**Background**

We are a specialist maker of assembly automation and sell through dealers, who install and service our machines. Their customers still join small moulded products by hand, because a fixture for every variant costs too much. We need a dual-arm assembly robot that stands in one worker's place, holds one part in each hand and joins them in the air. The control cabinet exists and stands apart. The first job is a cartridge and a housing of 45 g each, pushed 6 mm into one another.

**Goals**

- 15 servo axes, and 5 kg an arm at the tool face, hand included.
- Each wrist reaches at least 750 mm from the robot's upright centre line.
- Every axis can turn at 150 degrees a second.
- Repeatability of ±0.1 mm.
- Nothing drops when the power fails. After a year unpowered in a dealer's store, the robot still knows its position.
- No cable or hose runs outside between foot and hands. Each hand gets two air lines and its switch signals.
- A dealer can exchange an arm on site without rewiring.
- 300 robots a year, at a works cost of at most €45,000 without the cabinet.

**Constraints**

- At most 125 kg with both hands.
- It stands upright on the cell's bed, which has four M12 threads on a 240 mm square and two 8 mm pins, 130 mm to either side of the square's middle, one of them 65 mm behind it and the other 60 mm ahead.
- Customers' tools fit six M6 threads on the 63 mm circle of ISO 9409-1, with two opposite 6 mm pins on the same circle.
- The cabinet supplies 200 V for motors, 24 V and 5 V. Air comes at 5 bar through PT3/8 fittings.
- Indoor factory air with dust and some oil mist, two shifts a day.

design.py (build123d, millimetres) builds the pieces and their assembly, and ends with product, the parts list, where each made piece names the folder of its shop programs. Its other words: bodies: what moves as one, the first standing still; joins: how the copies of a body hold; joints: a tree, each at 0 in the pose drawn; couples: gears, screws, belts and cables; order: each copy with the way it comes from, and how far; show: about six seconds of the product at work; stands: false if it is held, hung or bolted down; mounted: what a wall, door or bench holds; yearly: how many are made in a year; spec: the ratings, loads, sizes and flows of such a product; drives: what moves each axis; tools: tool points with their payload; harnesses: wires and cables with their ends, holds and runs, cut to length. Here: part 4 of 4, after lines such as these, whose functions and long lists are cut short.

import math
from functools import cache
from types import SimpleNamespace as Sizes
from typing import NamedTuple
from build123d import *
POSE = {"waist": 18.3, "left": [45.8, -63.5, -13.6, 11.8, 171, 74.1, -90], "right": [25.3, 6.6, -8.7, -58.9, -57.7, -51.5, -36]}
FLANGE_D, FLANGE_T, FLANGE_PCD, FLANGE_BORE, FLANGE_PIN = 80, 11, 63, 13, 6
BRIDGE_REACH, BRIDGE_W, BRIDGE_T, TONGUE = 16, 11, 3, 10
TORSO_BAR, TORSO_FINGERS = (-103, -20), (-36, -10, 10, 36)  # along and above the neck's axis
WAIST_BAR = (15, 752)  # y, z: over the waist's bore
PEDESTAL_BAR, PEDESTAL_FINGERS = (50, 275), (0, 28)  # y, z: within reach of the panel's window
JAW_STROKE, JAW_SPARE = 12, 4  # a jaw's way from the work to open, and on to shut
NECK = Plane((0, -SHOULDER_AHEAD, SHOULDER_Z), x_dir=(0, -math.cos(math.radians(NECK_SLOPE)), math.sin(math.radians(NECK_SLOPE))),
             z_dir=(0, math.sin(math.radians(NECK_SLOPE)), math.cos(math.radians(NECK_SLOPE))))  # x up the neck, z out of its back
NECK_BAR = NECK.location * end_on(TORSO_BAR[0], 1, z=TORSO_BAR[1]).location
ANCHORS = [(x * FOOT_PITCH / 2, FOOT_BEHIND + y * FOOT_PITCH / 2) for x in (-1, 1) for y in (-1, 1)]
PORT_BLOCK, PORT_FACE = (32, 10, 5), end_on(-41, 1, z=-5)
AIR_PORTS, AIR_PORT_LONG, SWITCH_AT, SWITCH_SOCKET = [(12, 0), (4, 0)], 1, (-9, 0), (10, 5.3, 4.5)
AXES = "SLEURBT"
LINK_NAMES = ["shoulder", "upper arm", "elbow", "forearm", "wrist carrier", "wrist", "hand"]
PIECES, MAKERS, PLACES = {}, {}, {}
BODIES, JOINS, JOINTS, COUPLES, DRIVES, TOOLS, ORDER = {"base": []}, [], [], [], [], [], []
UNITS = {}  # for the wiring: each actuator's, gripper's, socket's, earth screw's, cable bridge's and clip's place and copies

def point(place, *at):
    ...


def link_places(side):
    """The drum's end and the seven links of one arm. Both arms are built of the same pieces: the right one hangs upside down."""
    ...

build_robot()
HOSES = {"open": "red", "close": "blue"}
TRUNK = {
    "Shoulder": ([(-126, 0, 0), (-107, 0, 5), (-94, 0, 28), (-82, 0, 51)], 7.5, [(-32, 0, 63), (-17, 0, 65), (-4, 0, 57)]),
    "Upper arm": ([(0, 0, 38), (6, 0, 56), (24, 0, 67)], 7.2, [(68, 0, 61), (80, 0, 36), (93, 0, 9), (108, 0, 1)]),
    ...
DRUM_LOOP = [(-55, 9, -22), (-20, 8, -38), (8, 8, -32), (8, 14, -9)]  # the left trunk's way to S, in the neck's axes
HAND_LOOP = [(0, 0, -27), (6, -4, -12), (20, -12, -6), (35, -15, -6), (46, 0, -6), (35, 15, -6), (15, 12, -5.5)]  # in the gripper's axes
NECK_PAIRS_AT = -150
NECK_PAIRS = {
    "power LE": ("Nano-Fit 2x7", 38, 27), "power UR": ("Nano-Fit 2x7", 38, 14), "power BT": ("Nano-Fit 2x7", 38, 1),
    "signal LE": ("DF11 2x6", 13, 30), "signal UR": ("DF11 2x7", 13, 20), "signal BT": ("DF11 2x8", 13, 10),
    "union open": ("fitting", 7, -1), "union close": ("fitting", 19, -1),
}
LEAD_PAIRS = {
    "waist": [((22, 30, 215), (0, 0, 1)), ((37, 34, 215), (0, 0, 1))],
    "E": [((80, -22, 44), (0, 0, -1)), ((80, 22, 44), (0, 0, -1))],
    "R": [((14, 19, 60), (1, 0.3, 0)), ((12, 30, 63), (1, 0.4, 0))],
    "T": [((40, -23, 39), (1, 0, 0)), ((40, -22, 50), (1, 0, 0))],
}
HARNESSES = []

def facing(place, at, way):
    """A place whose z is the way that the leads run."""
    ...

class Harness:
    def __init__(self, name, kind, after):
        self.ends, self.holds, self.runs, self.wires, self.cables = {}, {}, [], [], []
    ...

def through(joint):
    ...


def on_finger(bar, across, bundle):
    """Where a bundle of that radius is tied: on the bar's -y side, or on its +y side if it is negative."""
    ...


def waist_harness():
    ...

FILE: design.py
def base_branches(base, side, k, arm):
    """One arm's share of the base harness: from its sockets to S and to its plug pairs."""
    way, torso, tie = 1 if side == "left" else -1, Rot(0, 0, POSE["waist"]), f"{side} neck"
    base.kind = side
    base.hold(tie, on_finger(torso * NECK_BAR, way * TORSO_FINGERS[-1], -2.6), tie="Torso-1")
    base.supplies(f"Power socket-{k}", (len(AXES), 7), k)
    base.inlet("user", f"User socket-{k}", "solder", 2, 2, 4)
    base.run("waist", [], tie)
    motor, brake, encoder = base.plugs(f"{side} S", tie)
    base.power("S", "power", motor, brake)
    base.signal("signal", encoder)
    base.ring(f"{side} S", "waist", "power")
    for name, (by, across, above) in NECK_PAIRS.items():
        base.pair(name, arm, facing(torso * NECK.location, (NECK_PAIRS_AT, way * across, above), (1, 0, 0)), by, "torso")
        base.run("waist", [], name)
        arm.run(name, [], "torso")
    for axis in AXES[1:]:
        power, signal = neck_plugs(axis)
        base.power(axis, "power", power, power)
        base.earth("power", power)
        base.signal("signal", signal)
    base.switches("user", signal)
    for port, name in enumerate(HOSES, 2 * k - 1):
        base.inlet(f"air {name}", f"Air inlet-{port}", "fitting")
        base.hose(name, f"air {name}", f"union {name}")


def neck_plugs(axis):
    return [name for name in NECK_PAIRS if axis in name]


def arm_harness(base, side, k):
    way, torso = 1 if side == "left" else -1, Rot(0, 0, POSE["waist"])
    arm = Harness(f"{side.title()} arm", "arm", UNITS[f"{side} T earth"].screw)
    arm.hold("torso", on_finger(torso * NECK_BAR, way * TORSO_FINGERS[-2], -7.2), tie="Torso-1")
    base_branches(base, side, k, arm)
    hold, leaving = "torso", [point(torso * NECK.location, along, way * across, above) for along, across, above in DRUM_LOOP]
    for (name, (entering, high, onward)), place, body, before, axis in zip(TRUNK.items(), link_places(side)[1:], LINK_NAMES, AXES, AXES[1:]):
        unit, joint, (power, signal) = UNITS[f"{side} {name}"], f"{side} {axis}", neck_plugs(axis)
        if high:
            arm.hold(name, facing(unit.at, (BRIDGE_REACH, TONGUE, BRIDGE_T + high), (0, -1 if axis in "ER" else 1, 0)), tie=unit.by)
        else:
            arm.hold(name, facing(unit.at, (0, 0, 0), (0, 1, 0)), by=unit.by, after=unit.closed)
        sleeve = {} if before in "RB" else {"cover": "braid"}  # in the wrist's narrow tubes the leads lie loose, to twist freely
        arm.run(hold, [*leaving, *through(f"{side} {before}"), *(point(place, *p) for p in entering)], name, **sleeve)
        hold, leaving = name, [point(place, *p) for p in onward]
        if axis in LEAD_PAIRS:
            arm.leads(joint, hold, (power, signal), place, f"{side} {body}")
        else:
            motor, brake, encoder = arm.plugs(joint, hold)
            arm.power(axis, power, motor, brake)
            arm.signal(signal, encoder)
        arm.ring(joint, hold, power)

    gripper, clip = UNITS[f"{side} gripper"], UNITS[f"{side} hand"]
    ports = gripper.place * PORT_FACE.location
    arm.hold("hand", facing(clip.at, (0, 0, 0), (0, 1, 0)), by=clip.by)  # the loop is also the slack for plugging the gripper
    arm.run(hold, [*leaving, *through(f"{side} T"), *(point(gripper.place, *p) for p in HAND_LOOP)], "hand")
    for name, spot in zip(HOSES, AIR_PORTS):
        arm.end(name, ports * Pos(*spot, AIR_PORT_LONG), "fitting", on=gripper.case)
        arm.run("hand", [], name)
        arm.hose(name, f"union {name}", name)
    arm.end("switches", ports * Pos(*SWITCH_AT), "JST PA 4", on=gripper.case)
    arm.run("hand", [], "switches")
    arm.switches(signal, "switches")


def base_harness():
    """One trunk for both arms, from the panel up through the waist."""
    base, torso = Harness("Base", "base", UNITS["right T earth"].screw), Rot(0, 0, POSE["waist"])
    base.hold("panel", on_finger(Pos(0, *PEDESTAL_BAR), PEDESTAL_FINGERS[0], 10.5), tie="Pedestal-1")
    base.hold("waist", on_finger(torso * Pos(0, *WAIST_BAR), 0, 10.5), tie="Torso-1")
    base.run("panel", through("waist"), "waist", cover="braid")
    arm_harness(base, "left", 1)
    arm_harness(base, "right", 2)


waist_harness()
base_harness()


def copies(name):
    maker, sizes = MAKERS[name]
    piece = maker(*sizes)
    return [place * piece for place in PLACES[name]]


if __name__ == "__main__":
    assembly = Compound(children=[
        *copies("Pedestal"),  # Pedestal
        *copies("Anchor washer"),  # Anchor washer
        *copies("Screw M12x40"),  # Screw M12x40
        *copies("Torso"),  # Torso
        *copies("Actuator frame 32"),  # Actuator frame 32
        *copies("Bearing outer ring 32"),  # Bearing outer ring 32
        *copies("Bearing inner ring 32"),  # Bearing inner ring 32
        *copies("Retaining ring 32"),  # Retaining ring 32
        *copies("Stator 32"),  # Stator 32
        *copies("Hollow shaft 32"),  # Hollow shaft 32
        *copies("Rotor 32"),  # Rotor 32
        *copies("Oil seal 32"),  # Oil seal 32
        *copies("Wave spring 32"),  # Wave spring 32
        *copies("Flexspline 32 to 100"),  # Flexspline 32 to 100
        *copies("Circular spline 32 to 100"),  # Circular spline 32 to 100
        *copies("Wave generator 32 to 100"),  # Wave generator 32 to 100
        *copies("Brake 32"),  # Brake 32
        *copies("Brake disc 32"),  # Brake disc 32
        *copies("Brake hub 32"),  # Brake hub 32
        *copies("Encoder board 32"),  # Encoder board 32
        *copies("Screw M2x5"),  # Screw M2x5
        *copies("Encoder disc 32"),  # Encoder disc 32
        *copies("Set screw M2x2"),  # Set screw M2x2
        *copies("Rear cover 32"),  # Rear cover 32
        *copies("Lead post"),  # Lead post
        *copies("Screw M4x10"),  # Screw M4x10
        *copies("Screw M4x14 with washer"),  # Screw M4x14 with washer
        *copies("Screw M3x30"),  # Screw M3x30
        *copies("Cable tube 32"),  # Cable tube 32
        *copies("Countersunk screw M2x4"),  # Countersunk screw M2x4
        *copies("Dowel 5x12"),  # Dowel 5x12
        *copies("Screw M5x40"),  # Screw M5x40
        *copies("Output flange waist"),  # Output flange waist
        *copies("Diamond pin 6"),  # Diamond pin 6
        *copies("Output seal 32"),  # Output seal 32
        *copies("Screw M6x16"),  # Screw M6x16
        *copies("Joint seal 154"),  # Joint seal 154
        *copies("Painted screw M6x45"),  # Painted screw M6x45
        *copies("Lifting eye"),  # Lifting eye
        *copies("Painted screw M8x12"),  # Painted screw M8x12
        *copies("Screw M4x6"),  # Screw M4x6
        *copies("Earth screw with lock washer"),  # Earth screw with lock washer
        *copies("Shoulder end ring"),  # Shoulder end ring
        *copies("Painted screw M5x12"),  # Painted screw M5x12
        *copies("Shoulder link"),  # Shoulder link
        *copies("Actuator frame 25"),  # Actuator frame 25
        *copies("Bearing outer ring 25"),  # Bearing outer ring 25
        *copies("Bearing inner ring 25"),  # Bearing inner ring 25
        *copies("Retaining ring 25"),  # Retaining ring 25
        *copies("Stator 25"),  # Stator 25
        *copies("Hollow shaft 25"),  # Hollow shaft 25
        *copies("Rotor 25"),  # Rotor 25
        *copies("Oil seal 25"),  # Oil seal 25
        *copies("Wave spring 25"),  # Wave spring 25
        *copies("Flexspline 25 to 120"),  # Flexspline 25 to 120
        *copies("Circular spline 25 to 120"),  # Circular spline 25 to 120
        *copies("Wave generator 25 to 120"),  # Wave generator 25 to 120
        *copies("Brake 25"),  # Brake 25
        *copies("Brake disc 25"),  # Brake disc 25
        *copies("Brake hub 25"),  # Brake hub 25
        *copies("Encoder board 25"),  # Encoder board 25
        *copies("Encoder disc 25"),  # Encoder disc 25
        *copies("Rear cover 25"),  # Rear cover 25
        *copies("Screw M2.5x25"),  # Screw M2.5x25
        *copies("Cable tube 25"),  # Cable tube 25
        *copies("Dowel 4x10"),  # Dowel 4x10
        *copies("Screw M4x35"),  # Screw M4x35
        *copies("Output flange S"),  # Output flange S
        *copies("Diamond pin 5"),  # Diamond pin 5
        *copies("Output seal 25"),  # Output seal 25
        *copies("Screw M5x14"),  # Screw M5x14
        *copies("Joint seal 122"),  # Joint seal 122
        *copies("Painted screw M5x20"),  # Painted screw M5x20
        *copies("Hole cap"),  # Hole cap
        *copies("Upper arm"),  # Upper arm
        *copies("Screw M5x16 with washer"),  # Screw M5x16 with washer
        *copies("Upper arm ring"),  # Upper arm ring
        *copies("Screw M4x12"),  # Screw M4x12
        *copies("Elbow link"),  # Elbow link
        *copies("Actuator frame 20"),  # Actuator frame 20
        *copies("Bearing outer ring 20"),  # Bearing outer ring 20
        *copies("Bearing inner ring 20"),  # Bearing inner ring 20
        *copies("Retaining ring 20"),  # Retaining ring 20
        *copies("Stator 20"),  # Stator 20
        *copies("Hollow shaft 20"),  # Hollow shaft 20
        *copies("Rotor 20"),  # Rotor 20
        *copies("Oil seal 20"),  # Oil seal 20
        *copies("Wave spring 20"),  # Wave spring 20
        *copies("Flexspline 20 to 120"),  # Flexspline 20 to 120
        *copies("Circular spline 20 to 120"),  # Circular spline 20 to 120
        *copies("Wave generator 20 to 120"),  # Wave generator 20 to 120
        *copies("Brake 20"),  # Brake 20
        *copies("Brake disc 20"),  # Brake disc 20
        *copies("Brake hub 20"),  # Brake hub 20
        *copies("Encoder board 20"),  # Encoder board 20
        *copies("Encoder disc 20"),  # Encoder disc 20
        *copies("Rear cover 20"),  # Rear cover 20
        *copies("Screw M2x25"),  # Screw M2x25
        *copies("Cable tube 20"),  # Cable tube 20
        *copies("Dowel 3x8"),  # Dowel 3x8
        *copies("Output flange E"),  # Output flange E
        *copies("Diamond pin 4"),  # Diamond pin 4
        *copies("Output seal 20"),  # Output seal 20
        *copies("Joint seal 126"),  # Joint seal 126
        *copies("Painted screw M5x25"),  # Painted screw M5x25
        *copies("Forearm"),  # Forearm
        *copies("Joint seal 100"),  # Joint seal 100
        *copies("Forearm ring"),  # Forearm ring
        *copies("Painted screw M3x16"),  # Painted screw M3x16
        *copies("Joint seal 97"),  # Joint seal 97
        *copies("Wrist carrier"),  # Wrist carrier
        *copies("Actuator frame 17"),  # Actuator frame 17
        *copies("Bearing outer ring 17"),  # Bearing outer ring 17
        *copies("Bearing inner ring 17"),  # Bearing inner ring 17
        *copies("Retaining ring 17"),  # Retaining ring 17
        *copies("Stator 17"),  # Stator 17
        *copies("Hollow shaft 17"),  # Hollow shaft 17
        *copies("Rotor 17"),  # Rotor 17
        *copies("Oil seal 17"),  # Oil seal 17
        *copies("Wave spring 17"),  # Wave spring 17
        *copies("Flexspline 17 to 100"),  # Flexspline 17 to 100
        *copies("Circular spline 17 to 100"),  # Circular spline 17 to 100
        *copies("Wave generator 17 to 100"),  # Wave generator 17 to 100
        *copies("Brake 17"),  # Brake 17
        *copies("Brake disc 17"),  # Brake disc 17
        *copies("Brake hub 17"),  # Brake hub 17
        *copies("Encoder board 17"),  # Encoder board 17
        *copies("Encoder disc 17"),  # Encoder disc 17
        *copies("Rear cover 17"),  # Rear cover 17
        *copies("Cable tube 17"),  # Cable tube 17
        *copies("Screw M3x20"),  # Screw M3x20
        *copies("Output flange R"),  # Output flange R
        *copies("Diamond pin 3"),  # Diamond pin 3
        *copies("Output seal 17"),  # Output seal 17
        *copies("Screw M3x8"),  # Screw M3x8
        *copies("Painted screw M4x20"),  # Painted screw M4x20
        *copies("Wrist body"),  # Wrist body
        *copies("Joint seal 79"),  # Joint seal 79
        *copies("Screw M3x12 with washer"),  # Screw M3x12 with washer
        *copies("Wrist nose"),  # Wrist nose
        *copies("Screw M3x25"),  # Screw M3x25
        *copies("Flexspline 17 to 80"),  # Flexspline 17 to 80
        *copies("Circular spline 17 to 80"),  # Circular spline 17 to 80
        *copies("Wave generator 17 to 80"),  # Wave generator 17 to 80
        *copies("Joint seal 63"),  # Joint seal 63
        *copies("Seal retainer"),  # Seal retainer
        *copies("Bright screw M2x5"),  # Bright screw M2x5
        *copies("Tool flange"),  # Tool flange
        *copies("Dowel"),  # Dowel
        *copies("Screw M3x10"),  # Screw M3x10
        *copies("Cable bridge"),  # Cable bridge
        *copies("Painted screw M4x8"),  # Painted screw M4x8
        *copies("Painted screw M3x6"),  # Painted screw M3x6
        *copies("Cable clip"),  # Cable clip
        *copies("Hand adapter"),  # Hand adapter
        *copies("Screw M6x12"),  # Screw M6x12
        *copies("Harness bush"),  # Harness bush
        *copies("Hand plate"),  # Hand plate
        *copies("Pusher block"),  # Pusher block
        *copies("Screw M5x20"),  # Screw M5x20
        *copies("Gripper riser"),  # Gripper riser
        *copies("Port plug"),  # Port plug
        *copies("Gripper"),  # Gripper
        *copies("Gripper jaw"),  # Gripper jaw
        *copies("Gripper pinion"),  # Gripper pinion
        *copies("Screw M5x35"),  # Screw M5x35
        *copies("Pin finger"),  # Pin finger
        *copies("Screw M5x25"),  # Screw M5x25
        *copies("Angle finger"),  # Angle finger
        *copies("Screw M5x16"),  # Screw M5x16
        *copies("Panel gasket"),  # Panel gasket
        *copies("Connector panel"),  # Connector panel
        *copies("Earth stud"),  # Earth stud
        *copies("Earth nut"),  # Earth nut
        *copies("Power socket"),  # Power socket
        *copies("Screw M3x6"),  # Screw M3x6
        *copies("Signal socket"),  # Signal socket
        *copies("Waist power socket"),  # Waist power socket
        *copies("User socket"),  # User socket
        *copies("Lock nut M14"),  # Lock nut M14
        *copies("Air inlet"),  # Air inlet
        *copies("Board spacer"),  # Board spacer
        *copies("Battery board"),  # Battery board
        *copies("Torso cover gasket"),  # Torso cover gasket
        *copies("Torso cover"),  # Torso cover
        *copies("Painted screw M4x10"),  # Painted screw M4x10
        *copies("Shoulder cover gasket"),  # Shoulder cover gasket
        *copies("Shoulder cover"),  # Shoulder cover
        *copies("Cover screw M4x10"),  # Cover screw M4x10
        *copies("Upper arm cover gasket"),  # Upper arm cover gasket
        *copies("Upper arm cover"),  # Upper arm cover
        *copies("Elbow cover gasket"),  # Elbow cover gasket
        *copies("Elbow cover"),  # Elbow cover
        *copies("Forearm cover gasket"),  # Forearm cover gasket
        *copies("Forearm cover"),  # Forearm cover
        *copies("Wrist carrier cover gasket"),  # Wrist carrier cover gasket
        *copies("Wrist carrier cover"),  # Wrist carrier cover
        *copies("Cover screw M3x10"),  # Cover screw M3x10
        *copies("Wrist body cover gasket"),  # Wrist body cover gasket
        *copies("Wrist body cover"),  # Wrist body cover
        *copies("Work housing"),  # Work housing
        *copies("Work cartridge"),  # Work cartridge
    ])


def arms(left, right, waist=0):
    return {"waist": waist, **{f"{side} {axis}": angle for side, angles in (("left", left), ("right", right)) for axis, angle in zip(AXES, angles)}}


APART = arms([0.5, -1, 0.5, 14, 0.5, 13, -1], [4.5, 6, 4, 4.5, 9.5, -11, -5.5])
AT_THE_TRAYS = arms([-42, 48, 44, -45, -60, -137, 185], [-24, -23, -28, 26, -53, -10, 90], waist=-60)
LINED_UP = arms([0] * len(AXES), [0] * len(AXES))
JOINED = arms([-0.09, -0.1, -0.05, -1.03, -0.06, -1.15, 0.09], [0] * len(AXES))  # the left hand has gone JOINING_STROKE along its axis
SHOW = [
    {"move": APART, "seconds": 0.6},
    {"move": AT_THE_TRAYS, "seconds": 2},
    {"move": {"left grip": JAW_STROKE, "right grip": JAW_STROKE}, "seconds": 0.3},
    {"move": {"left grip": 0, "right grip": 0}, "seconds": 0.3},
    {"move": APART, "seconds": 2},
    {"move": LINED_UP, "seconds": 0.7},
    {"move": JOINED, "seconds": 0.4},
]

product = {
    "name": "Dual-arm assembly robot, 15 axes, 5 kg an arm",
    "yearly": 300,
    "pieces": PIECES,
    "bodies": BODIES,
    "joins": JOINS,
    "joints": JOINTS,
    "couples": COUPLES,
    "drives": DRIVES,
    "tools": TOOLS,
    "harnesses": HARNESSES,
    "order": ORDER,
    "show": SHOW,
    "stands": False,
    "mounted": ["Pedestal-1", *(f"Screw M12x40-{k + 1}" for k in range(len(ANCHORS)))],
    "spec": {"grams": 113000, "mates": [[f"Tool flange-{k}", f"PCD {FLANGE_PCD}"] for k in (1, 2)]},
}
